**Kick-off: folding survey quadcopter with laser mapping payload**

Our buyer equips the survey crews of a large power-network group. Its prices are renegotiated every year, so it earns on quick set-up, few lost days and cheap repairs. It wants a quadcopter that folds for transport and carries a laser mapper on a stabilised mount under the nose. This is a premium product, but we must be able to hold its price year after year. Plan for 12,000 aircraft a year.

**Flight**
- 0.98 h on one battery, at a mean draw of 1,000 W.
- Battery at 48.2 V nominal, to suit the buyer's chargers.
- Ready to map, below 13 kg. Take-off at up to 15 kg must be possible, with peak thrust at least 1.5 times that weight.

**Payload**
- The nose mount carries up to 1.4 kg and is exchanged without tools.
- The mapper looks 80° to each side, 25° up and 105° down from level, and stays level when the aircraft banks 40°.

**Field use**
- One person sets it up without tools.
- Folded for transport, the aircraft goes into a case of 620 x 550 mm inside; parts that come off may travel beside it.
- During a battery change the electronics stay alive for 30 s.
- It senses obstacles all round, above and below, by day and night.
- IP55. Gusts and hard landings load everything at 3 g.
- A broken arm is exchanged in the buyer's workshop with hand tools, without glue.

**Our means**
We are a mid-sized maker of unmanned aircraft and instruments, with machining, moulding, painting, electronics and final assembly in house. Our regular suppliers cover sheet metal, forgings, extrusions, castings of all kinds, composites, springs, rubber, pressings, printed prototypes, gears and bought motors.

**Design reasoning**

## What the flight asks of each part

- **Rotor:** 28 N each carries 4 x 28 / 9.81 = 11.4 kg. I size for a peak of 62 N.
- **Arm:** the front rotor sits 396 mm from its hinge pin, so 62 x 0.396 = 24.6 N m reaches the fold.
- **Nose mount:** 1.4 kg at 3 g is 41 N, taken as 42 N.
- **Leg:** 15 kg at 3 g over two legs is 221 N each. The skid stands 161 mm out from the frame's side, which makes 36 N m there.

## Choices that set the layout

| Question | Taken | Set aside | Reason |
|---|---|---|---|
| Propeller | 635 mm | 533 mm | Ideal hover power, T^1.5/√(2ρA), is 168 W against 200 W per rotor |
| Arms | Fold on a hinge | Unplug | Unplugging opens power, data and aerial contacts to rain at four places |
| Battery | One pack | Two halves | Halves keep the electronics live, but double cases, plugs, boards and catches. One pack needs 62 g of capacitors |
| Gimbal drive | Direct | Geared | 0.1° of gear play moves the laser's spot 175 mm at 100 m |
| Frame | Moulded nylon tub | Aluminium tub | At equal walls aluminium weighs about twice as much |

The wheelbase is 1,070 mm. Front and rear rotor axes stand 692 mm apart, which leaves 57 mm between the propellers; 700 mm propellers would overlap. The motors hang under the arms, so the tops are free for aerials.

The battery drops in from above. Its 4.2 kg of cells are centred 64 mm behind the middle and balance about 1.07 kg at the gimbal, 252 mm ahead.

## Arms that fold and must still carry 25 N m at peak thrust

Each arm is a carbon tube, 28 mm outside and 25 mm inside. Where it leaves the arm end, the moment is 62 x 345 = 21.4 N m and the stress about 28 MPa.

The arm end turns on a 6 mm shoulder screw in bronze bushes. A collar on the arm end's M34 x 2 thread seats on an 8° cone of the hinge root, so the cone closes the play and the pin doesn't carry the flight load alone. Six and a half turns free the fold. A rubber ring drags on the tube to keep the collar from backing off, and a magnet and sensor report the lock.

Two nested disc springs press the hinge with 1,200 N. With friction of 0.2 at 5 mm on two faces, that holds a folded arm with 2.4 N m.

Six screws fix each hinge root over a box spigot of the frame. The frame's end walls are 4.5 mm thick, against 3 mm at the sides, because they carry the moment from arm to arm.

## What turns, and with what torque

| Axis | Needs | Motor gives |
|---|---|---|
| Rotor | 0.85 N m in hover, 1.2 at 39 N, 1.9 at 62 N (estimates) | 1.3 N m rated, 2.1 peak |
| Gimbal roll | 0.04 N m of unbalance (estimate) | 0.09 rated, 0.2 peak |
| Gimbal tilt | 0.02 N m of unbalance (estimate) | 0.09 rated, 0.2 peak |
| Gimbal pan | No weight to lift when level | 0.09 rated, 0.2 peak |

No axis has a reducer. At 100 rpm/V a rotor motor makes 0.0955 N m/A, so 14 A gives 1.34 N m. Two 698 bearings carry each rotor. At 4,200 rpm a blade of about 38 g pulls outward with about 1 kN; two hub plates tie the blades together and keep that pull out of the bell.

A 1.4 kg payload may sit 0.09 / (1.4 x 9.81) = 6.6 mm off its axis before it uses up the rated gimbal torque.

## Hanging the mapper

The gimbal enters a 54 mm bayonet with three lugs and a 60° turn. One lug is wider, so it fits one way only, and a sprung pin locks it. Four silicone dampers carry the mount. A headed pin through each catches the payload after 3 mm if the rubber tears.

## Materials and processes at 12,000 a year

| Pieces | Material | Process | What it asks |
|---|---|---|---|
| Frame, bay rim, tray, collars, blades, tees | PA6-GF30 | Injection moulding | Draft; slides for side windows |
| Hood, belly, tower lid, fairings, radomes, covers | PC-ABS | Injection moulding | Even walls, mostly 1.5 to 2 mm |
| Battery case, lid, deck, end plate | PC-ABS V0 | Injection moulding | A welding tongue on the case |
| Hinge roots, arm ends, pods, motor parts, gimbal links, leg sockets | Aluminium A380 | Die casting, seats machined | 1 to 3° of draft on most walls; stock only on seats |
| Hub plates | Aluminium 6061-T6 | Stamping | A flat blank |
| Motor shafts, blade pins | Stainless 303 | Turning | Journals ground on the shafts |
| Grommets, feet, seals | EPDM | Moulding or die cutting | Slits, to go round finished harnesses |
| Gaskets, cell pads | Foam | Die cutting | Flat outlines |

Tubes, gimbal motors, the rotor motors' stators and magnets, bearings, cells, cameras, radars, the scanner and the laser engine are bought.

## Seeing all round, staying dry

A rotating laser scanner covers 360 x 58° from the tower. Six radars look forward, back, up, down and to both sides, and need no light. Six fisheye cameras and two range sensors add detail.

Foam gaskets, 1 mm free and 0.7 mm squeezed, close the main seams. The tower's vents have meshes or membranes, the battery bay drains, and the plug stands on a 5 mm kerb above the bay's floor.

## Wires through the joints

Each arm's harness runs through spigot, hinge and tube, with slack for the fold. It holds two AWG16 supply wires, a data pair and one or two aerial leads. Six gimbal wires pass through hollow motor shafts with 7.5 mm bores and lie in covered channels between them.

## Building and mending it

The frame first takes the leg sockets, gimbal bracket and power board. Arms are built complete on their roots and screwed on. Belly cover, avionics stack, hood, lid and bay rim follow, then legs, battery and gimbal. To change an arm, take off the hood, unplug and lift out the avionics stack, which holds the aerial leads' plugs and covers the others, unplug the arm, free its harness from the frame's grommet and undo six screws. A rear arm's cable must also come out of its clips along the bay.

## Check against the brief

- **Flight time: missed in hover.** 977 Wh lasts 0.98 h at 1,000 W with nothing left to land on, and hover takes 24 A x 48.2 V = 1,157 W. That is 51 minutes at best, and I expect about 47. Cruise is to be tested. Even 1.2 kg more cells, up to the 13 kg, would give only about 0.9 h of hover, so unless cruise averages enough below 1,000 W to leave a reserve, I must ask the buyer whether a shorter flight will do.
- **Voltage:** met, with 13 cells x 3.71 V = 48.2 V.
- **Mass:** my budget is 10.65 kg, but the parts add up to an estimated 11.8 kg. That is below 13 kg, to be confirmed on the scales.
- **Thrust at 15 kg:** 248 / 147 = 1.7 by estimate; to be tested. At 1.9 N m and 4,200 rpm the four rotors take 3.3 kW at their shafts, or 69 A before losses, and the battery gives 81 A at most. Take-off at 15 kg is missed all the same, as this reserve can't be used without mounts for load beyond the nose payload. They must carry the other 15 - 11.8 = 3.2 kg, which is 94 N at 3 g. The buyer has to say what this load is. Then its place has to be worked out, clear of the gimbal and of the sensors under the belly, and near the middle for balance.
- **Payload of 1.4 kg:** mount strength to be tested. The exchange without tools is met.
- **Pointing:** met for the angles; the view steeply up is to be tested. Looking level ahead, a 40° bank takes 43° of roll, as the roll axis rises 20°. Looking 80° sideways, it takes up to 85° of pan and 40° of tilt. Looking up or down sideways can add to the bank, so the tilt needs 25 + 40 = 65° up and 105 + 40 = 145° down; ranges of 30° and 120° would fall 35° and 25° short. Working ranges are 90° each side, 65° up, 145° down and 45° of roll, with stops 2° beyond. The head clears the yoke at any tilt: its farthest edge, rounded by 9 mm, turns at √(59² + 47.3²) + 9 = 84.6 mm from the tilt axis, and the yoke begins 86.1 mm behind it. The head's corners stay within 94 mm of the point where the axes meet, and the pan arm begins at 97 mm. The wires pass through the tilt motor's hollow shaft, so tilting only twists them: 147° at 1.5 mm from the axis is 3.9 mm round, which over 45 mm takes up 0.2 mm of their length. At 65° up, though, the edge of the pan arm's hub, 23 mm from the pan axis and 97 mm above the tilt axis, stands 97 x cos 65° - 23 x sin 65° = 20 mm above the head's middle line, while the window is open from 14 mm below that line to 44 mm above it. So the hub hides the top 24 of 58 mm, and a bar of the gimbal bracket crosses the rest. Whether the laser and its echo still pass there is to be tested. If not, hub and bar must move out of the view.
- **Set-up without tools:** met. Collars, wing screws, catches and bayonet work by hand.
- **Case:** about 550 x 490 mm folded by estimate, with legs and payload off; to be tested.
- **Battery change:** 8 F from 12 V down to 6 V gives 432 J, or 14 W for 30 s. The processor takes up to 6 W, but the scanner, fan, beacons and sensors on the core board add 16 W. With all running the 30 s are missed, so the board must switch these off; the rest is to be tested. The capacitors don't feed the payload, and the buyer has to say whether it may shut down.
- **Obstacle sensing, IP55 and 3 g:** to be tested. The frame's wall at the leg sockets is the place to watch. In a gust, 15 kg at 3 g puts 110 N on each rotor, not 62 N, and 110 x 0.396 = 44 N m on a front fold. Hinges, root screws and frame have to be worked out for that.
- **Arm exchange:** met for the front arms, missed for the rear ones. Hand tools are enough for all four. The grommets round the front harnesses are 4 mm thick and 0.3 to 0.4 mm oversize at each edge, so they hold in the frame by their own squeeze, as in the arm tubes. Grommets of 2 mm would need glue, and would have to be bonded afresh at each exchange. The pressed ones are to be tested for IP55. The rear harnesses' grommets are glued into notches of the bulkhead and must be bonded afresh. These notches are open at the top, so the frame can't squeeze a grommet all round, and the hood's gasket is glued across them. How to hold these grommets without glue, and how to let the harness out past the gasket, is to be worked out.
- **Volume:** suits moulds and dies. **Price:** not costed; whether we can hold it every year has to be worked out before release.

Some weak spots stay open. The front roots' screws enter the frame only about 4.4 mm, because a longer screw would break out of the spigot. Their hold must be calculated, and the spigot thickened if it falls short. The motors' short phase leads take 20 A for seconds only, so the drives must limit that time. No rotor is spare, so losing one brings the aircraft down. The manual must therefore forbid flying over people, and I must ask the buyer whether that is enough or a parachute is needed.

The model below still lacks the mounts for the other 3.2 kg and rear grommets that hold without glue; both must be in before release.

design.py (build123d, millimetres) builds the pieces and their assembly, and ends with product, the parts list, where each made piece names the folder of its shop programs. Its other words: bodies: what moves as one, the first standing still; joins: how the copies of a body hold; joints: a tree, each at 0 in the pose drawn; stops: copies that meet at the end of a range; springs: their two ends; order: each copy with the way it comes from, and how far; show: about six seconds of the product at work; yearly: how many are made in a year; spec: the ratings, loads, sizes and flows of such a product; drives: what moves each axis; tools: tool points with their payload; balances: it walks, flies, swims or balances; harnesses: wires and cables with their ends, holds and runs, cut to length. Part 1 of 5:

FILE: design.py
"""Folding survey quadcopter, 1070 mm wheelbase, with a laser mapping payload on a three-axis gimbal.

The nose points to -y, so the aircraft's left is +x. The skids stand on z = 0.
"""
import math
from collections import namedtuple
from functools import cache

from build123d import *


# A flat face of a shell, mirrored to the other side: a point on it, and the bearing and rise of its normal.
Facet = namedtuple("Facet", "x y z bearing rise")
# Holes cut in a jig: each runs down the -z of its place, from `start` below it. `tap` is the thread's length, `sink` a countersink's diameter.
Holes = namedtuple("Holes", "places d depth start tap ream sink", defaults=(0, 0, False, 0))
# An arm: its root's mouth in the rotor deck, its bearing and length, the side it folds to, the roll of its
# hinge, its fold angle, the root's flare away from the fold, the propeller's hand and the angle it stands at.
Arm = namedtuple("Arm", "name x y bearing length side roll fold flare spin phase")
UP, DOWN = Vector(0, 0, 1), Vector(0, 0, -1)
FLIP, QUARTER_TURN = Rot(180, 0, 0), Rot(0, 0, 90)
ALONG_X = Plane.YZ.location
PITCH = {2: 0.4, 2.5: 0.45, 3: 0.5, 4: 0.7, 5: 0.8, 6: 1, 34: 2}


def tan(angle):
    return math.tan(math.radians(angle))


def heading(bearing, rise=0):
    b, r = math.radians(bearing), math.radians(rise)
    return Vector(math.cos(r) * math.cos(b), math.cos(r) * math.sin(b), math.sin(r))


def on(facet, along=0, z=None, out=0):
    """The left and the right place on a facet, with z pointing out of it and y upward."""
    normal, level = heading(facet.bearing, facet.rise), heading(facet.bearing + 90)
    up = normal.cross(level)
    at = Vector(facet[:3]) + level * along + normal * out + up * (0 if z is None else (z - facet.z) / up.Z)
    return [Plane((s * at.X, at.Y, at.Z), (level.X, s * level.Y, 0), (s * normal.X, normal.Y, normal.Z)).location for s in (1, -1)]


def pairs(points, z, turn=Rot()):
    """Places at (x, y) and (-x, y) for each point."""
    return [Pos(s * x, y, z) * turn for x, y in points for s in (1, -1)]


def each(outer, inner):
    return [a * b for a in outer for b in inner]


def raised(places, by):
    return each(places, [Pos(0, 0, by)])


def symmetric(half):
    return [*half, *[(-x, *rest) for x, *rest in reversed(half)]]


# ---------------------------------------------------------------- general
WALL, DRAFT, CAST_DRAFT, PLAY, GLUE, BOND, STOCK = 2, 1, 3, 0.2, 0.1, 0.04, 0.35
SMALL_PILOT, SMALL_CLEAR, SMALL_BOSS = 1.75, 2.4, 5  # 2.2 tapping screws
LARGE_PILOT, LARGE_CLEAR, LARGE_BOSS = 2.3, 3.2, 6.5  # 2.9 tapping screws
M3_CLEAR, M4_CLEAR = 3.4, 4.5
BOARD_T, MESH_T, MESH_R = 1.6, 0.5, 2
SEAM, SEAM_FOAM, SEAL_GAP, SEAL_FOAM = 0.7, 1, 2, 3  # closed-cell foam gaskets, squeezed and free
PAD_SQUEEZE = 0.25  # of a thermal pad's thickness

# ---------------------------------------------------------------- centre frame and belly
HALF_WIDTH, WAIST, FLOOR, FRAME_WALL, SHELL_R = 58, 319, 220, 3, 6
END_WALL, END_WALLS_Y, END_WALL_TOP = 4.5, (-162, 157), 336  # nose and tail carry 27 N m from arm to arm
NOSE_Y, CHEEK_Y, TAIL_Y, BULKHEAD_Y = -203, -174, 188, -64
FLANK = Facet(HALF_WIDTH, 0, WAIST, 0, -DRAFT)
NOSE = Facet(0, NOSE_Y, WAIST, -90, -DRAFT)
KEEL = Facet(0, 0, 201, -90, -87.5)
CHEEK, CHIN = Facet(HALF_WIDTH, CHEEK_Y, WAIST, -26, -DRAFT), Facet(0, -202, 268, -90, -45)
QUARTER, TAIL = Facet(HALF_WIDTH, 165, WAIST, 31, -2), Facet(0, TAIL_Y, WAIST, 90, -3)
PROW, OPEN_TOP = Facet(57, CHEEK_Y, 268, -6.5, -16), Facet(0, 0, 400, 90, 90)
HULL = (FLANK, NOSE, KEEL, CHEEK, CHIN, PROW, QUARTER, TAIL, OPEN_TOP)
PROW_PADS = [(39, 231, 20, 9), (66, 229, 22, 9), (52, 241, 13, 5)]  # along the prow, height, length and width
FLANK_BOSS, FLANK_BOSS_D = on(FLANK, -74, 236)[0], 13
BELLY_Z = 208
BELLY_TRAY = (FLANK, CHIN, PROW, QUARTER, TAIL, Facet(46, 0, BELLY_Z, 0, -52), Facet(0, 0, BELLY_Z, 90, -90), Facet(0, 0, 240, 90, 90))
BELLY_POD = (Facet(54.5, 0, 214, 0, -4), Facet(0, 28, 200, -55, -70), Facet(0, -10, 214, -90, 0), KEEL, QUARTER._replace(y=162), TAIL._replace(y=TAIL_Y - 1.5),
             Facet(0, 172, 193.5, 90, -50), Facet(0, 0, 230, 90, 90))
KEELS_X, KEEL_W, KEELS_Y, KEELS_Z, KEEL_SLOPE = 37, 12, (-124, -28), 203, 18
STRAKES_X, STRAKES_Y, STRAKE_H, RADAR_PANEL = (4, 12, 20), (-116, -36), 1.6, (46, 34)
RIM_T, RIM_START, RIM_SKIRT_Z, LATCH_Y, LATCH_Z = 2.5, -2, 338, 38, 356
RIM_LINE = [(-300, WAIST), (-58, WAIST), (-26, 349), (6, 349), (14, LATCH_Z - RIM_T), (60, LATCH_Z - RIM_T), (76, 361), (160, 346), (300, 346)]
BAY_WINDOWS = [[(46, 243), (46, 257), (122, 257), (122, 252)], [(46, 227), (46, 238), (122, 247), (122, 227)]]
WINDOW_SURROUND, FLANK_LUGS = [(34, 222), (134, 222), (134, 262), (42, 266)], [(65, 271), (120, 269)]
BAY_RIBS_Y, TAIL_RIBS_X, FRONT_RIB_X, BAY_RIB_TOP, BAY_PLAY = (10, 38, 128), (14, 20), 17, 304, 0.5
GRILLE_Y, GRILLE_Z, GRILLE_SLOT, GRILLE_PITCH, GRILLE_SLOTS = 170, 232, (10, 2.8), 5, 8
FLOOR_PANEL, FLOOR_ISLAND, FLOOR_SLOT = (-20, 20, 128, 150), (-8, 8, 133, 145), (27, 31, 103, 111)
RIM_RELIEFS_Y, RIM_POCKET = ((79, 94), (98, 121), (125, 154)), [(44, 173), (54.5, 163), (50.5, 175)]
RIM_SLOTS = [(16, 22, 181, 182.4), (35, 41, 179.5, 180.9), (2, 38, 184.6, 187.2)]
SCUPPERS_Y, SCUPPER = (-58.5, 22, 154), (6, 4)  # they let the rain off the bay's floor
TRAY_RIBS_Y = (-150, -80)
FLOOR_HATCH = (-39, 39, -139, -69)  # the power board's tall parts stand through it
CONTACT_Y, CONTACT_BLADES, CONTACT_PITCH, CONTACT_W, CONTACT_T = -36, 7, 5, 39, 9
KERB_Z, BLADE_TOP = 228, 243  # the plug stands on a kerb, above the water on the floor
GUIDE_PINS, GUIDE_PIN_D, GUIDE_PIN_H, GUIDE_PIN_POINT, GUIDE_PLAY = [(34.6, -46.7)], 7, 24, 8, 0.15  # they centre the pack before it reaches the blades
CABLE_X, CABLE_Z, CLIP_STAND = 51, 309, 4.2  # the rear arms' cables lie along the bay
CLIPS = [p for y in (-45, 20, 85, 150) for p in on(FLANK, y, CABLE_Z, -FRAME_WALL)]
BULKHEAD_GROMMET, BULKHEAD_GROMMET_T = (-4.8, 4.8, -5.4, 10.4), 2
BULKHEAD_GROMMETS = pairs([(CABLE_X - 0.5, BULKHEAD_Y + BULKHEAD_GROMMET_T / 2)], CABLE_Z, Rot(90, 0, 0))
GIMBAL_LEAD_Z, LEAD_HOLE_D, LEAD_D, LEAD_GROMMET_LENGTH = 267.5, 8, 3.6, 16
LEAD_GROMMET_AT = Plane((0, -193, 255), (1, 0, 0), (0, -1, 0)).location  # the gimbal's lead comes in under the nose
BELLY_POSTS, BELLY_JOINT_Z = [(30, -143.6), (47.5, -76), (47.5, -8), (44, 72), (44, 108), (23, 164)], 215
BELLY_SCREWS = pairs(BELLY_POSTS, BELLY_JOINT_Z - WALL, FLIP)
LOW_EYES, BLISTER_D, BLISTER_FACE, BLISTER_H = pairs([(41.5, 140)], 188, FLIP), 27, 19, 6
LOW_RANGER = Pos(0, 50, 199.3) * FLIP
LOW_RADAR, DRAIN_AT = Pos(0, 95, 204), Pos(0, 161, 190)
TAIL_RADAR = Plane((0, 166, 208), (-1, 0, 0), (0, 1, 0)).location

# ---------------------------------------------------------------- sensor tower
TOWER_TOP, SCANNER_Y = 435, -140
TOWER_SIDE = Facet(HALF_WIDTH, 0, WAIST, 0, DRAFT)
TOWER_CHEEK = Facet(HALF_WIDTH, CHEEK_Y, WAIST, -26, 1.5)
TOWER_FACE = Facet(0, NOSE_Y, WAIST, -90, 2)
TOWER_BACK = Facet(0, BULKHEAD_Y + 1, WAIST, 90, DRAFT)
TOWER = (TOWER_SIDE, TOWER_CHEEK, TOWER_FACE, Facet(56, -165, 425, 7.5, 45), Facet(0, 0, TOWER_TOP, 90, 90),
         Facet(0, -28, 409, 90, 55), Facet(0, -4, 352, 90, 22), Facet(0, 0, 300, 90, -90))
WING_X = 47
CHEEK_VENTS, CHEEK_VENT_AT, CHEEK_VENT_W = ((328, 365), (372, 406)), -15, 16
SIDE_VENT_Y, SIDE_VENT_Z, SIDE_VENT, SIDE_VENT_LEAN = -100, 382, (11, 56), 18
SIDE_VENTS = [p * Rot(0, 0, s * SIDE_VENT_LEAN) for p, s in zip(on(TOWER_SIDE, SIDE_VENT_Y, SIDE_VENT_Z), (1, -1))]
RADAR_BULGE = [(-80, 338), (-13, 358), (-32, 402), (-102, 411)]
HIGH_EYES = [*on(Facet(54, -186, 428, -45, 22)), *on(Facet(50, -72, 431, 45, 22))]
PILOT_EYE = on(TOWER_FACE, 0, 425, 0.2)[0]
EYE_D, EYE_LENGTH, TURRET_R, TURRET_FACE, TURRET_LENGTH = 11, 14, 11, 7.5, 15
BEACONS = on(TOWER_SIDE, -136, 403)
STRAP_SLOTS, STRAP_SLOT = on(TOWER_SIDE, -156, 403), (13, 4)
BUTTON, BUTTON_D = on(TOWER_SIDE, -151, 339)[0], 10
LID_OUTLINE = symmetric([(36, -192), (41, -172), (31, -79)])
LID_HATCH = symmetric([(27, -189), (30, -160), (30, -120), (23.5, -104), (23.5, -81)])
LID_Z = TOWER_TOP + SEAM
LID_SCREWS = pairs([(36, -166), (28.5, -98)], LID_Z + WALL)
LID_VENTS_Y, LID_VENT, LID_VENT_BAR = (-183, -87), (42, 5), 8
PLINTH_D, PLINTH_H, SCANNER_D, SCANNER_NECK, DOME_D, SCANNER_TOP = 66, 11.3, 54, 44, 40, 468
SCANNER_SHOULDER, DOME_Z = TOWER_TOP - 1, 450
HIGH_RANGER = Pos(0, -100, LID_Z + WALL)
RANGER_NOSE, RANGER_BODY, RANGER_FLANGE, RANGER_DEPTH, RANGER_EAR_X = (17, 8), (22, 10), -4.2, 11, 14.5

# ---------------------------------------------------------------- avionics stack
TRAY_Z, TRAY_Y, TRAY_X = 312, (-160, -72), 54.6
TRAY_SCREWS = [p for y in (-138, -92) for p in on(FLANK, y, 307)]
HOOD_SCREWS = [p for y in (-132, -86) for p in on(TOWER_SIDE, y, 324)]
STACK_POSTS = [(33, SCANNER_Y - 30), (33, SCANNER_Y + 30)]
FLIGHT_BOARD, FLIGHT_HOLES, FLIGHT_Z = (50, 50), [(20, -20), (20, 20)], 322
FIN_Z, SINK_Z, SINK_T, SINK_SIZE, FIN_PITCH = 350, 366, 3, (76, 70), 5.5
CORE_BOARD, CORE_Z, STANDOFF = (-38, 38, -42, 58), 374, 30
PROCESSOR, PROCESSOR_T, PAD_T = 15, 1.5, 2
PROCESSOR_STAND = PROCESSOR_T + PAD_T * (1 - PAD_SQUEEZE)  # from its board to the metal that cools it
CARRIER_Z, CARRIER_T = CORE_Z + BOARD_T + STANDOFF, 2.4
SCANNER_Z = CARRIER_Z + CARRIER_T
SCANNER_HOLES = [(14, -14), (14, 14)]
FAN, FAN_T, FAN_PITCH, FAN_BORE, FAN_HUB, FAN_BLADES = 40, 10, 32, 37.4, 21, 7
FAN_AT = Pos(0, SCANNER_Y, FIN_Z) * FLIP
FAN_HOLES = [(FAN_PITCH / 2, -FAN_PITCH / 2), (FAN_PITCH / 2, FAN_PITCH / 2)]
FAN_SCREWS = each([FAN_AT], pairs(FAN_HOLES, FAN_T))
RADAR, RADAR_T, RADAR_HOLE_X = (28, 16), 3, 11
TRAY_RADARS = [*on(Facet(46, -88, 341, 0, 0)), on(Facet(0, -188, 345, -90, 0))[0]]
HIGH_RADAR = Pos(0, -84, SCANNER_Z + 2.7)
RADARS = [*TRAY_RADARS, HIGH_RADAR, LOW_RADAR, TAIL_RADAR]
RADAR_SCREWS = pairs([(RADAR_HOLE_X, 0)], RADAR_T)
TAIL_RADAR_SCREWS = each([TAIL_RADAR], pairs([(RADAR_HOLE_X, 0)], 0, FLIP))
CAPACITOR_D, CAPACITOR_H, CAPACITOR_CELLS = 16, 44, 5
CAPACITOR_AT = Pos(0, -88, TRAY_Z + WALL)
POWER_BOARD, POWER_Z, POWER_HOLES = (-41, 41, -138, 12), 214.8, [(36.5, -116), (35, -58), (35, -22), (35, 6)]

# ---------------------------------------------------------------- battery
PACK_X, PACK_FRONT, PACK_REAR, PACK_CORNER, PACK_Z, PACK_R = 45, -57, 176, 158, FLOOR + FRAME_WALL, 4
PACK_CASE = (Facet(PACK_X, 0, LATCH_Z, 0, -0.6), Facet(0, PACK_FRONT, LATCH_Z, -90, -0.6), Facet(PACK_X, PACK_CORNER, LATCH_Z, 40, -1.5),
             Facet(0, PACK_REAR, LATCH_Z, 90, -3), Facet(0, 0, PACK_Z, 90, -90), Facet(0, 0, 400, 90, 90))
PACK_SLOPE = Facet(0, 5, 411, 90, 75)
PACK_LID = (Facet(PACK_X, 0, LATCH_Z, 0, DRAFT), Facet(0, PACK_FRONT, LATCH_Z, -90, DRAFT), Facet(PACK_X, PACK_CORNER, LATCH_Z, 40, 3),
            Facet(0, PACK_REAR, LATCH_Z, 90, 3), PACK_SLOPE, Facet(0, 0, 416, 90, 90), Facet(0, 0, 330, 90, -90))
PACK_TONGUE = 1.5  # locates the lid, and melts on its flank in the ultrasonic weld
GRIP_FLOOR, HANDLE_SIZE = 381, (82, 20, 5)
GRIP_WELLS = [((-30, 30, 22, 104), GRIP_FLOOR), ((-29, 29, 47, 103), LATCH_Z + WALL)]  # the deep one lies behind the catches
HANDLE_AT = Pos(PACK_SLOPE[:3]) * Rot(PACK_SLOPE.rise - 90, 0, 0) * Pos(0, 57, 0)  # over the pack's centre of mass
HANDLE_HOLES = [(35.5, 0)]
CELLS, CELL, CELL_FRONT = 13, (81, 13.2, 123), -22
CELL_FOAM, CELL_PAD, DECK_PROPS_Y = 4, 3, (-14, 120)  # the pads free and squeezed, and the ribs that back them
SEALANT = 0.15  # the bead that joins the catches' tunnel to the case and the lid
CELL_Z, CELL_REAR, DECK_X = PACK_Z + WALL + CELL_PAD, CELL_FRONT + CELLS * CELL[1], PACK_X - WALL - SEALANT
CAGE_TOP, CAGE_RIB_X, CAGE_DRAFT, SWELL_FOAM, SWELL_GAP = 328, 38.6, 0.5, 6, 3.6  # the cells stand between the end plate and a foam pad on a cross wall
SOCKET_Z, SOCKET_H, SOCKET_T, SOCKET_SCREW_X = KERB_Z + SEAL_GAP + WALL, 18, 12, 25.8
SOCKET_SCREWS = pairs([(SOCKET_SCREW_X, CONTACT_Y)], SOCKET_Z - WALL, FLIP)
PACK_BOARD, PACK_BOARD_HOLES = (-38, 38, 0, 90), [(34, 24), (34, 70)]
PACK_BOARD_AT = Plane((0, CONTACT_Y + SOCKET_T / 2 + BOARD_T, SOCKET_Z + 2), (1, 0, 0), (0, -1, 0)).location
CATCH_W, CATCH_H, CATCH_SLOT, CATCH_BACK, CATCH_TIP, CATCH_TRAVEL = 14, 22.4, 19.6, 20, 51.5, 4.5
CATCH_SPRING_D, CATCH_SPRING_WIRE, CATCH_SPRING_LENGTH = 8, 0.7, 42.3
KEEPER_X, KEEPER_SPAN, KEEPER_ROOF = 53, 31, 6.8
KEEPERS = [Pos(KEEPER_X, LATCH_Y, LATCH_Z), Pos(-KEEPER_X, LATCH_Y, LATCH_Z) * Rot(0, 0, 180)]
KEEPER_SCREWS = [Pos(0, s * KEEPER_SPAN / 2, 3) for s in (1, -1)]
RIM_SCREWS = [p for y in (4, 110) for p in on(FLANK, y, 343)]

# ---------------------------------------------------------------- arms: x runs out from the root's mouth
DECK, DROOP = Pos(0, 0, 303) * Rot(4.3, 0, 0), 5
ARMS = [Arm("front left", 95, -200, -22.4, 386, 1, 0, 97, 2, 1, -42), Arm("front right", -95, -200, 202.4, 386, -1, 0, 97, 2, -1, 24),
        Arm("rear left", 97, 188, 29.5, 312, -1, 18, 105, 6, -1, 40), Arm("rear right", -97, 188, 150.5, 312, 1, 18, 105, 6, 1, -48)]
ARM_AT = [DECK * Pos(a.x, a.y) * Rot(0, 0, a.bearing) * Rot(0, DROOP, 0) for a in ARMS]
ROOT_HALF, ROOT_R, ROOT_WALL, ROOT_LENGTH, ROOT_FLARE, ROOT_TAPER, ROOT_KEEL, ROOT_FACE = 20, 17, 2.2, 76, 11, 2, 6, 3
# A front root flares into the nose. Upright sections: distance from the mouth; reach forward, back, down and up; radius of the front and of the rear corners.
ROOT_SECTIONS = [(15, 20.9, 23.3, 20.4, 22.8, 15.5, 17), (29, 21.4, 26.2, 20.4, 25.3, 12, 17), (39, 22.1, 29.2, 20.6, 27.7, 8.5, 17.5),
                 (48, 23.8, 33.1, 21.2, 31, 6, 19.5), (61, 28.6, 39.8, 22.6, 36, 5, 24)]
ROOT_SEAM_X = 42.5  # where it runs out flush with the nose
SPIGOTS, SPIGOT_X, SPIGOT_TIP, SPIGOT_W, SPIGOT_BORE = ((-183.5, 291), (170.3, 317)), 84.5, -23, 23.4, (17.9, 31.8)
SPIGOT_FLANGES, SPIGOT_WEB, SPIGOT_FIT = (-17.4, 17.5), (6.2, 6.6), 0.1  # the inner faces of its two flanges, and the web that takes the side screw
SPIGOT_GROOVES, SPIGOT_ROOF, SPIGOT_BORE_R = ((7.2, 16.8), (8.6, 18)), 2.5, (6, 4)  # the grooves core out the upper flange
SPIGOT_GROMMET, SPIGOT_GROMMET_R, SPIGOT_GROMMET_T = (-9, 9, -15.9, 15.9), 6, 4
SPIGOT_GROMMETS = raised(pairs([(55, SPIGOTS[0][0])], SPIGOTS[0][1], ALONG_X), -SPIGOT_GROMMET_T / 2)
# A root's screws: the place along the arm, and the angle from the top toward the fold. Three lie on top, front and rear in their own pattern.
ROOT_PATTERNS, ROOT_SIDE_SCREW = ([(-29, 7), (-34, -8), (-38, 36)], [(-29, -15), (-34, 6), (-35, -31)]), (-30, 84)
ROOT_LOW_SCREWS = [(-28, 168), (-34, 180)]
SUNK_HEAD = 5.9
PIN_X, PIN_Y = -10, 11
PIN_D, PIN_HEAD, PIN_SHOULDER, PIN_THREAD, PIN_TIP = 6, 10, 16, 5, 25.5  # ISO 7379 shoulder screw; its head is the journal in the upper cheek
KNUCKLE_R, KNUCKLE_HALF, TONGUE_HALF, TONGUE_Y = 6.5, 6, 7.2, 7.5
BUSH_D, BUSH_PRESS, BUSH_LENGTH, BUSH_FLANGE, SHIM_T = 8, 0.04, 5, 1, 0.5
BUSH_SEAT_D = 2 * KNUCKLE_R + 1  # both seats are spot-faced: the width between them sets the disc springs
FORK = (-KNUCKLE_HALF - BUSH_FLANGE - SHIM_T, 8.9)
FORK_END, FORK_R, CHEEK_INSIDE, CHEEK_TOP = SPIGOT_TIP + 0.5, 4.2, 3.5, 13
PIN_SEAT, PIN_JOURNAL = FORK[0] + PIN_SHOULDER, PIN_HEAD + 0.05
DISC_SPRING = (12.5, 6.2, 0.7)  # DIN 2093 A. The pin squeezes two, nested, by 0.2: 1200 N, whose 2.4 N m of friction keep an arm folded
STUB_BORE, STUB_LENGTH, CONE_START, CONE_TIP, CONE_ANGLE = 28, 14, 6, 34.4, 8
END_LENGTH, END_LAND, END_LAND_D, END_BORE, TUBE_START, LOCK_THREAD = 41, 23.5, 34.2, 22, 17, 34
COLLAR_D, COLLAR_MOUTH, COLLAR_NOSE, COLLAR_START, COLLAR_END, LOCK_TURNS = 42, 43.5, 37.4, 2, 42.5, 6.5
COLLAR_GRIPS, GRIP_START, GRIP_SLOPE = 12, 9, 1.9  # shallow flats for the fingers
PAINT_T, ROOT_GATE = 0.04, (2.4, 5)  # room for the paint on the root's cone, and the gate on its end
TAKE_UP = 1.5  # travel that the seated collar has left: the cones may be 0.4 off in diameter
COLLAR_NUT = END_LAND + TAKE_UP
TUBE_D, TUBE_BORE = 28, 25
LOCK_RING_D, LOCK_RING_BORE, LOCK_RING_T = COLLAR_NOSE - 0.4, TUBE_D - 0.8, 2  # it drags on the tube, and keeps the collar from backing off
TUBE_PIN, TUBE_PIN_D, TUBE_PIN_LENGTH = Plane((21, -END_LAND_D / 2, 0), (1, 0, 0), (0, -1, 0)).location, 2.5, 5  # sets the rotor upright
HINGE_AT = [at * Rot(a.side * a.roll, 0, 0) for at, a in zip(ARM_AT, ARMS)]
PIN_AT = [at * Pos(PIN_X, a.side * PIN_Y) for at, a in zip(HINGE_AT, ARMS)]
END_AT = [at * Rot(90 - 90 * a.side, 0, 0) for at, a in zip(HINGE_AT, ARMS)]
LOCK_SENSOR = Plane((6, -STUB_BORE / 2 + 1, 0), (1, 0, 0), (0, 1, 0)).location  # the field through it turns round as the collar backs off
LOCK_MAGNET_D, LOCK_MAGNET_BORE, LOCK_MAGNET_T = 40.5, 37.5, 2  # a ring, so that the sensor finds it at any angle of the collar
CABLE_D, GROMMET_T, GROMMET_X, GROMMET_SLIT = 6, 4, -52, 0.2  # the grommets are slit, and go round the finished harness
DRAIN_D = 3
FAIRING_X, FAIRING_LENGTH, FAIRING_R, FAIRING_TOP, FAIRING_WALL, FAIRING_VENTS = 300, 78, 18.5, 25, 1.5, 7
BREAKOUT_X, AERIAL_HOLE_X = FAIRING_X - 65, FAIRING_X - 24  # the low-band aerial's lead leaves the harness at a second grommet, and the tube by a hole
GROMMET_AT = [at * Pos(a.length + GROMMET_X, 0) * ALONG_X for at, a in zip(ARM_AT, ARMS)] + each(ARM_AT[:2], [Pos(BREAKOUT_X, 0) * ALONG_X])

# ---------------------------------------------------------------- pods and rotors: z is the motor's axis, 0 on its base
POD_DROP, POD_HALF, POD_TIP, POD_HEEL, POD_R = 28, 19.5, 38, -30, 16
SOCKET_D, SOCKET_MOUTH, TUBE_STOP = 34, -46, -10
MOTOR_AT = [at * Pos(a.length, 0) * Rot(0, -DROOP, 0) * Pos(0, 0, -POD_DROP) for at, a in zip(ARM_AT, ARMS)]
POD_TUBE = Pos(0, 0, POD_DROP) * Rot(0, DROOP, 0)
POD_FLANGE = 3
MOTOR_SCREWS = pairs([(23, 23), (23, -23)], POD_FLANGE)
TUBE_SCREWS = [Pos(-38, 0) * Rot(s * 40, 0, 0) * Pos(0, 0, SOCKET_D / 2) for s in (1, -1)]
LAMP_W, LAMP_H = 7, 26
Mast = namedtuple("Mast", "x z d top_d height")
LINK_MAST, SATELLITE_MAST, MAST_WALL, MAST_SPIGOT = Mast(26, 44, 21, 18, 56), Mast(12, 47, 43, 41, 44), 1.5, 8
MOTOR_D, BASE_T, BASE_SKIRT, BASE_WINDOWS = 80, 3, 7, (24.5, 36)
STATOR_D, STATOR_BORE, STATOR_Z, STATOR_TEETH = 68, 25, (-19, -9), 24
RING_D, RING_BORE, RING_Z, POLES = 75, 68.8, (-20, -8), 28
BEARING_698, BEARING_Z = (8, 11.5, 19, 6), (-22, -6)  # bore, inner ring, outside, width
BELL_D, BELL_Z, BELL_T, HUB_Z, BELL_WINDOWS = 78.5, -26, 2.5, -29, (17, 33)
SHAFT_D, SHAFT_SEAT, SHAFT_HEAD, SHAFT_TOP, BEARING_FIT = 8, 9, 11, 2.4, 0.008
SHAFT_PLAY = 0.012  # the shaft slides in both inner rings, so that the wave washer preloads them
CLIP_Z, CLIP_GROOVE, CLIP_T = 0.5, 6, 0.7
PIVOT_R, HUB_PLATE_T, HUB_PLATE_W, BLADE_PIN_D, BLADE_T, BLADE_EYE, BLADE_WASHER = 20, 2, 20, 8, 4.5, 22, 0.75
BLADE_Z = HUB_Z - HUB_PLATE_T - BLADE_WASHER - BLADE_T / 2
BLADE_PIN_LENGTH, BLADE_EDGE, BLADE_FOLD, BLADE_CONE = BLADE_T + 2 * BLADE_WASHER, 0.8, (-126, 138), 2
# Blade sections: distance from the pivot, leading edge, trailing edge, twist, thickness.
BLADE_ROWS = [(6, 8, -8, 0, 4.1), (16, 9, -9.5, 1, 4.2), (30, 13, -16, 8, 4.4), (50, 18, -28, 16, 4.4), (80, 20, -32, 17.5, 4.3), (120, 19, -31, 15.5, 3.9),
              (170, 17, -27, 12, 3.3), (220, 14, -22, 9.5, 2.7), (260, 10, -18.5, 8, 2.1), (283, 3, -16.5, 7.5, 1.7), (297, -6, -15, 7, 1.3)]
ROTOR_AT = [at * Rot(0, 0, a.phase) for at, a in zip(MOTOR_AT, ARMS)]
PIVOTS = [Rot(0, 0, turn) * Pos(PIVOT_R, 0, BLADE_Z) for turn in (0, 180)]
DRIVE_BOARD, DRIVE_R, DRIVE_Z, DRIVE_HOLES = (-26.5, 32.5, -16.3, 16.3), 13, 3, [(6, 12.6), (6, -12.6)]
PHASE_X, PHASE_PITCH, COIL_ENDS_Z, DRIVE_PAD, DRIVE_PAD_X = -22, 5.4, -3, (8, 24), -14
DRIVE_PAD_T = DRIVE_Z / (1 - PAD_SQUEEZE)

# ---------------------------------------------------------------- legs: z runs down the strut from the frame's side
LEG_Y, LEG_Z, LEG_SPLAY, LEG_RAKE = -31, 252, 34, 3
LEG_FLANGE = Rot(LEG_SPLAY + DRAFT - 90, 0, 0)
LEG_AT = [p * Rot(0, 0, s * LEG_RAKE) * LEG_FLANGE.inverse() for p, s in zip(on(FLANK, LEG_Y, LEG_Z), (1, -1))]
LEG_PLATE, LEG_PLATE_T = symmetric([(20, -30), (25.5, -24), (28, 28), (19, 36)]), 3.5
LEG_SCREWS = each([LEG_FLANGE], pairs([(21.6, -20), (21.6, 24)], LEG_PLATE_T))
STRUT_D, STRUT_BORE, STRUT_TOP, LEG_SOCKET_D, LEG_NECK_D, LEG_NECK, LEG_MOUTH = 25, 22, 24, 35, 30.5, 50, 76
LEG_KEY_Z, LEG_KEY_D = 30, 3
CLAMP_D, CLAMP_LUG, CLAMP_HALF = 37, 22.5, 6
TEE_D, TEE_NECK_D, TEE_HALF, TEE_NECK, TEE_STOP = 24, 30, 28, 42, 13
TEE_PIN, TEE_PIN_LENGTH = Plane((0, TEE_NECK_D / 2, 28), (1, 0, 0), (0, 1, 0)).location, 28  # holds the skid in line with the notch
SKID_D, SKID_BORE, SKID_LENGTH, FOOT_D, FOOT_LENGTH, FOOT_END = 20, 17, 330, 27, 24, 4
LEG_LENGTH = (FOOT_D / 2 - LEG_Z) / Plane(LEG_AT[0]).z_dir.Z
TEE_AT = [Plane(leg.offset(LEG_LENGTH).origin, UP.cross(leg.z_dir), -leg.z_dir).location for leg in map(Plane, LEG_AT)]

# ---------------------------------------------------------------- gimbal: its three axes meet at GIMBAL
GIMBAL_Y, GIMBAL_Z, ROLL_RISE = -252, 113, 20
GIMBAL, MOUNT = Pos(0, GIMBAL_Y, GIMBAL_Z), Pos(0, GIMBAL_Y, 0)
YOKE = Rot(ROLL_RISE, 0, 0)
DAMPERS, DAMPER_Z, DAMPER_LEAN, DAMPER_H, DAMPER_NECK, EYE_RING, EYE_T = [(54, -46), (54, 46)], 224, 30, 16, 9, 16.6, 2.5
DAMPER_AT = [at * Rot(0, 0, math.degrees(math.atan2(at.position.Y, at.position.X))) * Rot(0, DAMPER_LEAN, 0) for at in pairs(DAMPERS, DAMPER_Z)]
BRACKET_Z, BRACKET_BAR_Z, BRACKET_BAR_X, BRACKET_NODES = 246.5, (281, 293.5), 39, [(38, -50), (52, -23), (58.5, -15), (54, 30)]
BRACKET_SCREWS = on(NOSE, 24, 288.5, 4)
RING_OUT, RING_Z0, RING_Z1, RING_LEDGE, BAYONET_D, BAYONET_TURN = 60, 250, 263, 3, 54, 60
LUGS, LUG_PLAY = ((270, 46), (30, 34), (150, 34)), 6  # bearing and width; the wide one lets the payload in one way only
COUPLING_D, COUPLING_Z1, PORT_PADS_D = 47, 261, 43.8
COVER_TOP, COVER_EAR, COVER_EAR_T, PORT_GASKET_BORE = 274, 33.5, 4, 39
COVER_SCREWS = pairs([(COVER_EAR, 0)], RING_Z1 + COVER_EAR_T)
PLUNGER_THREAD, PLUNGER_LENGTH, PLUNGER_PIN, PLUNGER_TRAVEL = 6, 6, 3, 3
PLUNGER = Plane((0, -BAYONET_D / 2 - 0.3 - PLUNGER_LENGTH, 257.5), (1, 0, 0), (0, -1, 0)).location
SAFETY_PIN_D, SAFETY_HEAD, SAFETY_TRAVEL, DAMPER_LIP = 3, 11, 3, 1.4  # a pin through each damper catches the payload

# At each joint a motor is screwed to the floor of a cup, and the next link's hub to its flange. z runs from the motor's face to its back.
SERVO_D, SERVO_LENGTH, SERVO_PLATE, SERVO_FLANGE, SERVO_STUB, SERVO_PILOT, SERVO_BORE = 42, 18, 4, 20, 4, (10, 1.2), 7.5
SERVO_STACK, SERVO_ROTOR_D, SERVO_BEARING, SERVO_FIT = (4.5, 12.5), 30, (27, 4), 0.06
CASE_CIRCLE, FLANGE_CIRCLE, JOINT_THREAD, JOINT_CLEAR, JOINT_SINK = 35, 15, 2.5, 2.7, 5.6
DRUM_D, DRUM_BORE, CUP_FLOOR, CUP_MOUTH, CUP_REGISTER, HUB_PAD, HUB_FLOOR, HUB_MOUTH = 46, 43.2, 2.25, 26, 3, 28, -7, -21.5
CAP_T, CAP_SKIRT, CAP_SQUEEZE = 1.4, 2.4, 0.2
STOPS = {"pan": (-92, 92), "roll": (-47, 47), "tilt": (-67, 147)}  # two degrees past the working ranges
STOP_PIN_D, STOP_PIN_R, STOP_PIN_LENGTH = 2.5, 11.8, 8
PAN_SEAT, ROLL_SEAT, TILT_SEAT = 120, 109, 53.5
PAN_AT, ROLL_AT = Pos(0, 0, PAN_SEAT), Plane((0, ROLL_SEAT, 0), (-1, 0, 0), (0, 1, 0)).location
TILT_AT, IDLER_AT = (Plane((s * TILT_SEAT, 0, 0), (0, s, 0), (s, 0, 0)).location for s in (1, -1))
SERVO_AT = [GIMBAL * PAN_AT, GIMBAL * YOKE * ROLL_AT, GIMBAL * YOKE * TILT_AT]
CASE_SCREWS, FLANGE_SCREWS = ([Rot(0, 0, 45 + 90 * k) * Pos(circle / 2, 0, z) * FLIP for k in range(4)] for circle, z in ((CASE_CIRCLE, -CUP_FLOOR), (FLANGE_CIRCLE, HUB_FLOOR)))
STOP_PINS = {name: Rot(0, 0, -sum(ends) / 2) * Pos(0, STOP_PIN_R, -SERVO_STUB) for name, ends in STOPS.items()}
BEARING_688, IDLER_Z, IDLER_BOSS, IDLER_SINK = (8, 10.6, 16, 5), -0.5, 21, 1
IDLER_BORE, IDLER_FLOOR = BEARING_688[2] - BEARING_FIT, 1.5  # the floor leaves the head room to pass the tilt motor's pilot
IDLER_HEAD, IDLER_SHOULDER, IDLER_THREAD, IDLER_TIP = (13, 5.5), 10, 6, 21  # ISO 7379 shoulder screw
# A limb joins two drums: its centre line from axis to axis, the radius of its bends, and its parting plane. Its channel opens toward that plane's z.
Limb = namedtuple("Limb", "points bend at")
LIMB_W, LIMB_HALF, LIMB_R, LIMB_WALL, LIMB_SEAT, LIMB_END, LIMB_INSET = 14, 12, 2.8, 2, 9, 22.8, 8.5
WIRE_HOLE_D, WIRE_HOLE_SLANT = 8, 20  # from a drum into its limb
NECK_Z, NECK_KNEE, NECK_SHIN = PAN_SEAT + HUB_MOUTH + LIMB_INSET, 44, 33
YOKE_X, YOKE_Y = TILT_SEAT + CUP_MOUTH - LIMB_INSET, ROLL_SEAT + HUB_MOUTH + LIMB_INSET
LIMBS = {"neck": Limb([(0, NECK_Z), (NECK_KNEE, NECK_Z), *[tuple((YOKE * Pos(0, ROLL_SEAT + CUP_MOUTH - LIMB_INSET, z)).position)[1:] for z in (NECK_SHIN, 0)]], 22, ALONG_X),
         "left": Limb([(YOKE_X, 0), (YOKE_X, -YOKE_Y), (0, -YOKE_Y)], 20, FLIP), "right": Limb([(0, -YOKE_Y), (-YOKE_X, -YOKE_Y), (-YOKE_X, 0)], 20, FLIP)}

# The head: a deep rear cup that hangs in the yoke, and a front that carries the laser engine and the camera on one milled plane.
FORWARD = Plane.XZ.location
HEAD_JOINT, HEAD_FACE, HEAD_BEZEL, HEAD_BACK = 28, 44, 53, 68  # from the tilt axis
HEAD_X, HEAD_TOP, HEAD_CROWN, HEAD_BOW, HEAD_BOTTOM, HEAD_R, HEAD_WALL, HEAD_RIM, HEAD_LEAN = 48.2, 56.5, 16, 4, -61, 9, 1.4, 1.9, 0.6
HEAD_EARS, HEAD_EAR_T, BEZEL_CHEEK, BEZEL_CHIN = [(53, 41), (53, -49)], 4.5, -24, -30.5
HEAD_SCREWS = each([FORWARD], pairs(HEAD_EARS, HEAD_JOINT + HEAD_EAR_T))
WINDOW, WINDOW_Z, WINDOW_R, WINDOW_T, WINDOW_SEAT, WINDOW_LEDGE = (90, 67), 15, 7, 1.5, 46.5, 4.5
LENS_X, LENS_Z, LENS_D, LENS_PANEL = 29, -42.5, 20, (9, 45, -57.5, -22)
OPTICS_SEAT, OPTICS_PLATE, OPTICS_PAD, DOWEL_D, DOWEL_LENGTH = 36, 3, 5.4, 2, 6
DOWEL_BORE, DOWEL_SLOT, OPTICS_CLEAR = DOWEL_D + 0.02, 2.6, 2.9  # the optics are ordered with a dowel hole, a dowel slot and ISO 273 medium screw holes
ENGINE, ENGINE_HOLES, ENGINE_DOWELS = (70, 56), symmetric([(44.6, -20.5), (44.6, 20.5)]), [(44.6, 15), (-44.6, -15)]
CAMERA, CAMERA_HOLES, CAMERA_DOWELS = (24, 24, 22), [(-15.5, -6), (6, 15.5)], [(-15.5, -0.5), (0.5, 15.5)]
ENGINE_AT, CAMERA_AT = FORWARD * Pos(0, WINDOW_Z, OPTICS_SEAT), FORWARD * Pos(LENS_X, LENS_Z, OPTICS_SEAT)
OPTICS_SCREWS, OPTICS_DOWELS = ([at * Pos(x, y, -OPTICS_PLATE) * FLIP for at, holes in zip((ENGINE_AT, CAMERA_AT), sets) for x, y in holes]
                                for sets in ((ENGINE_HOLES, CAMERA_HOLES), (ENGINE_DOWELS, CAMERA_DOWELS)))
HEAD_BOARD, HEAD_BOARD_HOLES, HEAD_BOARD_AT = (-43.5, 36, -28, 24), [(20, -23), (20, 19)], Pos(0, HEAD_BACK - 8, 0) * FORWARD
CARD_Y, CARD_Z, CARD_SLOT = HEAD_BACK - 11, -17, (5, 14)  # the memory card goes in from the right
CARD_AT = Plane(((CARD_Y + HEAD_JOINT) * tan(HEAD_LEAN) - HEAD_X, CARD_Y, CARD_Z), heading(-90 - HEAD_LEAN), heading(180 - HEAD_LEAN)).location


# ---------------------------------------------------------------- the boards' sockets, J1 onward
# A side-entry socket opens toward -y before it is turned; a "low" one is a side-entry socket on the underside.
Socket = namedtuple("Socket", "kind x y turn nets")
# Three CAN buses: the sensors' and battery's, the rotors' own, and one that stays inside the payload. LINK is 100 Mbit/s single-pair Ethernet.
CAN, ROTOR_CAN, LINK = ["CANH", "CANL"], ["ROTOR_CANH", "ROTOR_CANL"], ["LINKP", "LINKN"]
CONTACT_NETS, PORT, FLIGHT = ["VBAT", "VBAT", "WAKE", *CAN, "GND", "GND"], ["+12V_PAYLOAD", "GND", *LINK], ["+VKEPT_FLIGHT", "GND", *CAN, *ROTOR_CAN]


def video(k, rail="+5V"):
    return [rail, "GND", f"D{k}P", f"D{k}N"]


def sensor(branch):
    return [f"+5V_{branch}", "GND", *CAN]


TRUNK = ["WAKE", "GND", *CAN, *ROTOR_CAN, *LINK, *video(5)[2:], *video(6)[2:]]
HOOD = {"pilot": video(7, "+5V_EYES"), **{f"camera {k}": video(k, "+5V_EYES") for k in (1, 2, 3, 4)},
        **{f"beacon {k}": ["+5V_BEACONS", "STROBE"] for k in (1, 2)}, "button": ["WAKE", "GND"]}
HEAVY_PINS = {"XT60": (7.2, 4.5), "blades": (CONTACT_PITCH, 2.6), "1 wire": (PHASE_PITCH, 1.75), "1.5 wire": (6, 2.15), "6 wire": (14, 4.4)}  # pitch and hole
CELL_NETS = [f"CELL{k}" for k in range(CELLS + 1)]
ARM_PLUGS = [(26, -129), (-26, -129), (26, -103), (-26, -103)]
SOCKETS = {
    "power": {"battery": Socket("blades", 0, CONTACT_Y, 0, CONTACT_NETS),
              **{f"power {k}": Socket("XT60", x, y, 180 * (x > 0), ["GND", f"VBAT_{k}"]) for k, (x, y) in enumerate(ARM_PLUGS, 1)},
              **{f"signal {k}": Socket("GH", math.copysign(23, x), y + 11, 0, [*ROTOR_CAN, "+3V3", f"LOCK{k}", "GND"]) for k, (x, y) in enumerate(ARM_PLUGS, 1)},
              "trunk": Socket("GH", 0, -126, 90, TRUNK), "supply": Socket("XH", 34.5, -89, -90, ["+12V", "GND"]), "gimbal": Socket("XH", -34.5, -91, -90, PORT),
              **{f"camera {k}": Socket("SH low", x, 8, 180, video(k, "+5V_BELLY")) for k, x in ((5, 25), (6, -25))},
              **{use: Socket("SH low", x, 8, 180, sensor("BELLY")) for use, x in (("radar 5", 13), ("radar 6", -13), ("ranger 2", 0))}},
    "core": {"trunk": Socket("GH side", 20, -38.5, 0, TRUNK), "supply": Socket("XH side", 2.6, -35.6, 0, ["+12V", "GND"]), "flight": Socket("SH side", -22, -38.5, 0, FLIGHT),
             "radar 3": Socket("SH side", -9, -38.5, 0, sensor("TOP")), "scanner": Socket("GH", 0, -17, 0, video(8, "+12V_SCANNER")),
             "hood": Socket("DF11", 32, -11, 90, [net for nets in HOOD.values() for net in nets]), "fan": Socket("SH side", -34.5, -12, -90, ["+12V_FAN", "FAN"]),
             **{f"radar {k}": Socket("SH side", s * 34.5, 40, s * 90, sensor("SIDES")) for k, s in ((1, 1), (2, -1))},
             "radar 4": Socket("SH", 0, 53.5, 0, sensor("TOP")), "ranger 1": Socket("SH", 23, 53.5, 0, sensor("TOP")),
             "capacitors": Socket("SH side", -16, 54.5, 180, ["+VSTORE", "+VSTORE", "GND", "GND"]),
             **{f"aerial {k}": Socket("U.FL", x, y, 90, [f"RF{k}", "GND"]) for k, (x, y) in enumerate([(s * 34, y) for y in (15, 22, 8) for s in (1, -1)], 1)}},
    "flight": {"bus": Socket("SH side", -9, -21.5, 0, FLIGHT)},
    "drive": {"power": Socket("1.5 wire", 16, -11, 0, ["GND", "VBAT"]), "phases": Socket("1 wire", PHASE_X, 0, 90, ["U", "V", "W"]), "signal": Socket("GH", 15, 11, 0, ROTOR_CAN)},
    "battery": {"cells": Socket("6 wire", 0, 83, 0, [CELL_NETS[-1]] * 2 + CELL_NETS[:1] * 2), "contacts": Socket("blades", 0, 7, 0, CONTACT_NETS),
                "taps": Socket("GH", 33.5, 54, 90, CELL_NETS[::-1]), "thermistor": Socket("GH", 33.5, 37, 90, ["NTC", "CELL0"])},
    "gimbal": {"bus": Socket("PH", 28, 0, 90, PORT + CAN), "laser": Socket("PH", -6, 19, 0, video(1, PORT[0])), "camera": Socket("GH", 8, -23.5, 0, video(2, "+5V_CAMERA"))},
}


# ================================================================ features
def rect(x0, x1, y0, y1):
    return [(x0, y0), (x1, y0), (x1, y1), (x0, y1)]


def centred(w, h, x=0, y=0):
    return rect(x - w / 2, x + w / 2, y - h / 2, y + h / 2)


def sector(r0, r1, bearing, angle):
    corners = [(r0, -angle / 2), (r1, -angle / 2), (r1, angle / 2), (r0, angle / 2)]
    return [tuple(heading(bearing + a) * r)[:2] for r, a in corners]


def outline(points, r=0):
    """A closed sketch; a third number on a point rounds that corner, r rounds them all."""
    if sum(a[0] * b[1] - b[0] * a[1] for a, b in zip(points, [*points[1:], points[0]])) < 0:
        points = points[::-1]
    sketch = Face(Wire.make_polygon([p[:2] for p in points]))
    if r:
        sketch = sketch.fillet_2d(r, sketch.vertices())
    for x, y, radius in [p for p in points if len(p) == 3]:
        sketch = sketch.fillet_2d(radius, [min(sketch.vertices(), key=lambda v: math.hypot(v.X - x, v.Y - y))])
    return sketch


def prism(points, z0, z1, taper=0, r=0, at=Pos()):
    """An outline at z0, extruded to z1 and narrowing by its taper."""
    solid = Solid.extrude(outline(points, r), UP * (z1 - z0))
    if taper:
        sides = [face for face in solid.faces() if abs(face.normal_at().Z) < 0.5]
        solid = solid.draft(sides, Plane.XY, taper if z1 > z0 else -taper)
    return solid.move(at * Pos(0, 0, z0))

def turned(profile, at=Pos()):
    """A profile of (radius, z), revolved about z."""
    return Solid.revolve(outline(profile).move(FORWARD), 360, Axis.Z).move(at)


def post(d, z0, z1, taper=0, at=Pos()):
    """A round post, d across at z0 and narrowing toward z1."""
    return turned([(0, z0), (d / 2, z0), (d / 2 - abs(z1 - z0) * tan(taper), z1), (0, z1)], at)


def posts(places, d, z0, z1, taper=0):
    return [post(d, z0, z1, taper, at) for at in places]


def ring(d, bore, z0, z1, at=Pos()):
    return turned(rect(bore / 2, d / 2, z0, z1), at)


def rounded_block(planes, radius, inset=0):
    """The body behind all planes with its edges rounded, or the room inside it at a wall of `inset`."""
    with BuildPart() as body:
        Box(1500, 1500, 1500)
        for plane in planes:
            split(bisect_by=plane.offset(-radius), keep=Keep.BOTTOM)
        offset(amount=radius - inset, kind=Kind.ARC)
    return body.part


@cache
def faceted(facets, radius, inset=0):
    return rounded_block([Plane(at) for f in facets for at in on(f)[:1 if abs(f.bearing) == 90 else 2]], radius, inset)


def plane(x, y, z, bearing, rise):
    return Plane((x, y, z), z_dir=heading(bearing, rise))


def plan(facets, z):
    """The outline that facets, listed from nose to tail, have at a height."""
    def trace(facet):
        at = Plane(on(facet, 0, z)[0])
        return Axis((at.origin.X, at.origin.Y, 0), at.x_dir)

    return symmetric([tuple(trace(a).intersect(trace(b)))[:2] for a, b in zip(facets, facets[1:])])


def shrunk(points, by):
    """An anticlockwise outline with each side moved inward."""
    inward = [UP.cross(Vector(b) - Vector(a)).normalized() for a, b in zip([points[-1], *points], [*points, points[0]])]
    return [tuple(Vector(p) + (a + b) * (by / (1 + a.dot(b))))[:2] for p, a, b in zip(points, inward, inward[1:])]


def both(*solids):
    return [s for solid in solids for s in (solid, solid.mirror(Plane.YZ))]


def cut(*solids):
    add(list(solids), mode=Mode.SUBTRACT)


def keep(solid):
    add(solid, mode=Mode.INTERSECT)


def piece(solid):
    """A piece that is one feature."""
    with BuildPart() as part:
        add(solid)
    return part.part


def other_hand(part, about=Plane.XZ):
    with BuildPart() as twin:
        mirror(part, about)
    return twin.part


def drilled(blank, hole_sets):
    with BuildPart() as part:
        add(blank)
        for h in hole_sets:
            r = (h.d - PITCH[h.d] if h.tap else h.d) / 2
            mouth = [(h.d / 2, 1), (h.d / 2, -h.tap), (r, -h.tap)] if h.tap else [(h.sink / 2 + 1, 1), (r, r - h.sink / 2)] if h.sink else [(r, 1)]
            cut(*[turned([(0, 1), *mouth, (r, -h.depth), (0, -h.depth - 0.6 * r)], at) for at in raised(h.places, -h.start)])
    return part.part


# ================================================================ fuselage
def hull(inset=0):
    return faceted(HULL, SHELL_R, inset)


def above(z):
    return prism(centred(900, 900), z, z + 500)


def above_rim(lift=0):
    return prism([*[(y, z + lift) for y, z in RIM_LINE], (300, 600), (-300, 600)], -200, 200, at=ALONG_X)


@cache
def frame_room():
    ends = [prism(rect(-80, 80, y, 1.5 * y), END_WALL_TOP, FLOOR, -DRAFT) - hull(END_WALL) for y in END_WALLS_Y]
    return (hull(FRAME_WALL) & above(PACK_Z)) - ends


@cache
def root_body(arm, inset=0):
    sides = [plane(0, arm.side * ROOT_HALF, 0, arm.side * (90 - ROOT_FLARE), 0), plane(0, -arm.side * ROOT_HALF, 0, -arm.side * (90 - arm.flare), 0),
             plane(0, 0, ROOT_HALF, 0, 90 - ROOT_TAPER), plane(0, 0, -ROOT_HALF, 0, ROOT_KEEL - 90)]
    with BuildPart() as body:
        add(prism(centred(120, 120), -ROOT_LENGTH - inset, -ROOT_FACE if inset else 0, at=ALONG_X))
        for side in sides:
            split(bisect_by=side.offset(-inset), keep=Keep.BOTTOM)
        fillet(body.edges().filter_by(lambda edge: abs(edge.tangent_at().X) > 0.9), ROOT_R - inset)
    return body.part


@cache
def root_skin(arm, inset=0):
    """The outside of a root: a front one sweeps from its mouth into the nose, the cheek and the flank."""
    if arm.y > 0:
        return root_body(arm, inset)
    at, s = ARM_AT[ARMS.index(arm)], arm.side
    upright = at.inverse() * Pos(at.position) * Rot(0, 0, arm.bearing)
    with BuildPart() as skin:
        for x, *sizes in [(0, *[ROOT_HALF] * 4, ROOT_R, ROOT_R), *ROOT_SECTIONS]:
            fore, aft, down, up, front_r, rear_r = (size - inset for size in sizes)
            with BuildSketch(Plane(upright * Pos(-x, 0) * ALONG_X if x else ALONG_X)):
                add(outline([(-s * fore, -down, front_r), (s * aft, -down, rear_r), (s * aft, up, rear_r), (-s * fore, up, front_r)]))
        loft()
    return skin.part


def root_screws(arm):
    """Each stands square on the spigot that it holds."""
    aims = [(Rot(-arm.side * angle, 0, 0) * Pos(x, 0, 2 * ROOT_HALF)).position for x, angle in [*ROOT_PATTERNS[arm.y > 0], ROOT_SIDE_SCREW, *ROOT_LOW_SCREWS]]
    seats = [root_body(arm).closest_points(aim)[0] for aim in aims]
    return [Plane(seat, z_dir=aim - seat).location for seat, aim in zip(seats, aims)]


ROOT_SCREWS = {arm: root_screws(arm) for arm in ARMS}
ALL_ROOT_SCREWS = [at * screw for at, arm in zip(ARM_AT, ARMS) for screw in ROOT_SCREWS[arm]]


@cache
def root_heads(arm):
    """The screws' heads lie flush in the skin."""
    skin = root_skin(arm)
    return [at * Pos(0, 0, 5 - (skin.find_intersection_points(Axis(out, at.position - out))[0][0] - out).length)
            for at, out in zip(ROOT_SCREWS[arm], [p.position for p in raised(ROOT_SCREWS[arm], 5)])]


def side_screw(arm):
    return (ARM_AT[ARMS.index(arm)] * ROOT_SCREWS[arm][3]).position


def spigot_bore(arm):
    """Its groove cores out the foot of the web."""
    (y, z), s = SPIGOTS[arm.y > 0], math.copysign(1, arm.x)
    bore = prism(centred(*SPIGOT_BORE, y, z), s * (SPIGOT_X + 1), s * 40, 0.6, SPIGOT_BORE_R[arm.y > 0], ALONG_X)
    return bore + prism(centred(3.4, 3.6, y - math.copysign(SPIGOT_BORE[0] / 2, y), side_screw(arm).Z), s * (SPIGOT_X + 1), s * 56.2, 0.6, at=ALONG_X)


def spigot(arm):
    """A box beam whose two flanges fill the root, so that the arm's moment goes in by bearing."""
    at, (y, z), (low, high) = ARM_AT[ARMS.index(arm)], SPIGOTS[arm.y > 0], SPIGOT_FLANGES
    x0, x1 = math.copysign(36, arm.x), math.copysign(SPIGOT_X, arm.x)
    level, web = Pos((at * Pos(SPIGOT_TIP, 0)).position) * Rot(0, 0, arm.bearing) * ALONG_X, side_screw(arm)
    with BuildPart() as between:
        add(prism(rect(-50, 50, low, high), 4, -50, 2, at=level))
        cut(prism(centred(SPIGOT_W + 0.8, 60, y, z), x0, x1, 0.6, at=ALONG_X), prism(centred(40, SPIGOT_WEB[arm.y > 0], web.Y, web.Z), x0, x1, 0.6, at=ALONG_X))
        add([prism(centred(2.4, 12, y - math.copysign(inward, y), z + SPIGOT_BORE[1] / 2 + SPIGOT_ROOF + 6), x0, x1, -0.6, at=ALONG_X) for inward in SPIGOT_GROOVES[arm.y > 0]])
    return at * (root_body(arm, ROOT_WALL + SPIGOT_FIT) - ALONG_X * above(SPIGOT_TIP)) - between.part - hull(1)


FRAME_HOLES = [Holes(ALL_ROOT_SCREWS, LARGE_PILOT, 5.8, ROOT_WALL + SPIGOT_FIT), Holes(each(LEG_AT, LEG_SCREWS), M4_CLEAR, 4, LEG_PLATE_T),
               Holes(TRAY_SCREWS + RIM_SCREWS, SMALL_CLEAR, 3.5), Holes(BRACKET_SCREWS, M3_CLEAR, END_WALL + 1, 4), Holes([LEAD_GROMMET_AT], LEAD_HOLE_D, LEAD_GROMMET_LENGTH + 1)]


def floor_pockets():
    panel = prism(rect(*FLOOR_PANEL), PACK_Z + 0.2, PACK_Z - 1, 10, 1) - prism(rect(*FLOOR_ISLAND), PACK_Z - 1, PACK_Z + 0.2, 10, 1)
    return [panel, *both(prism(rect(*FLOOR_SLOT), PACK_Z + 0.2, PACK_Z - 1, 10, 1))]


def guide_pin(play=0):
    r, straight = GUIDE_PIN_D / 2 + play, GUIDE_PIN_H - GUIDE_PIN_POINT
    return [(r, 0), (r - straight * tan(0.6), straight), (r - 2.3, GUIDE_PIN_H + 4 * play), (0, GUIDE_PIN_H + 4 * play)]
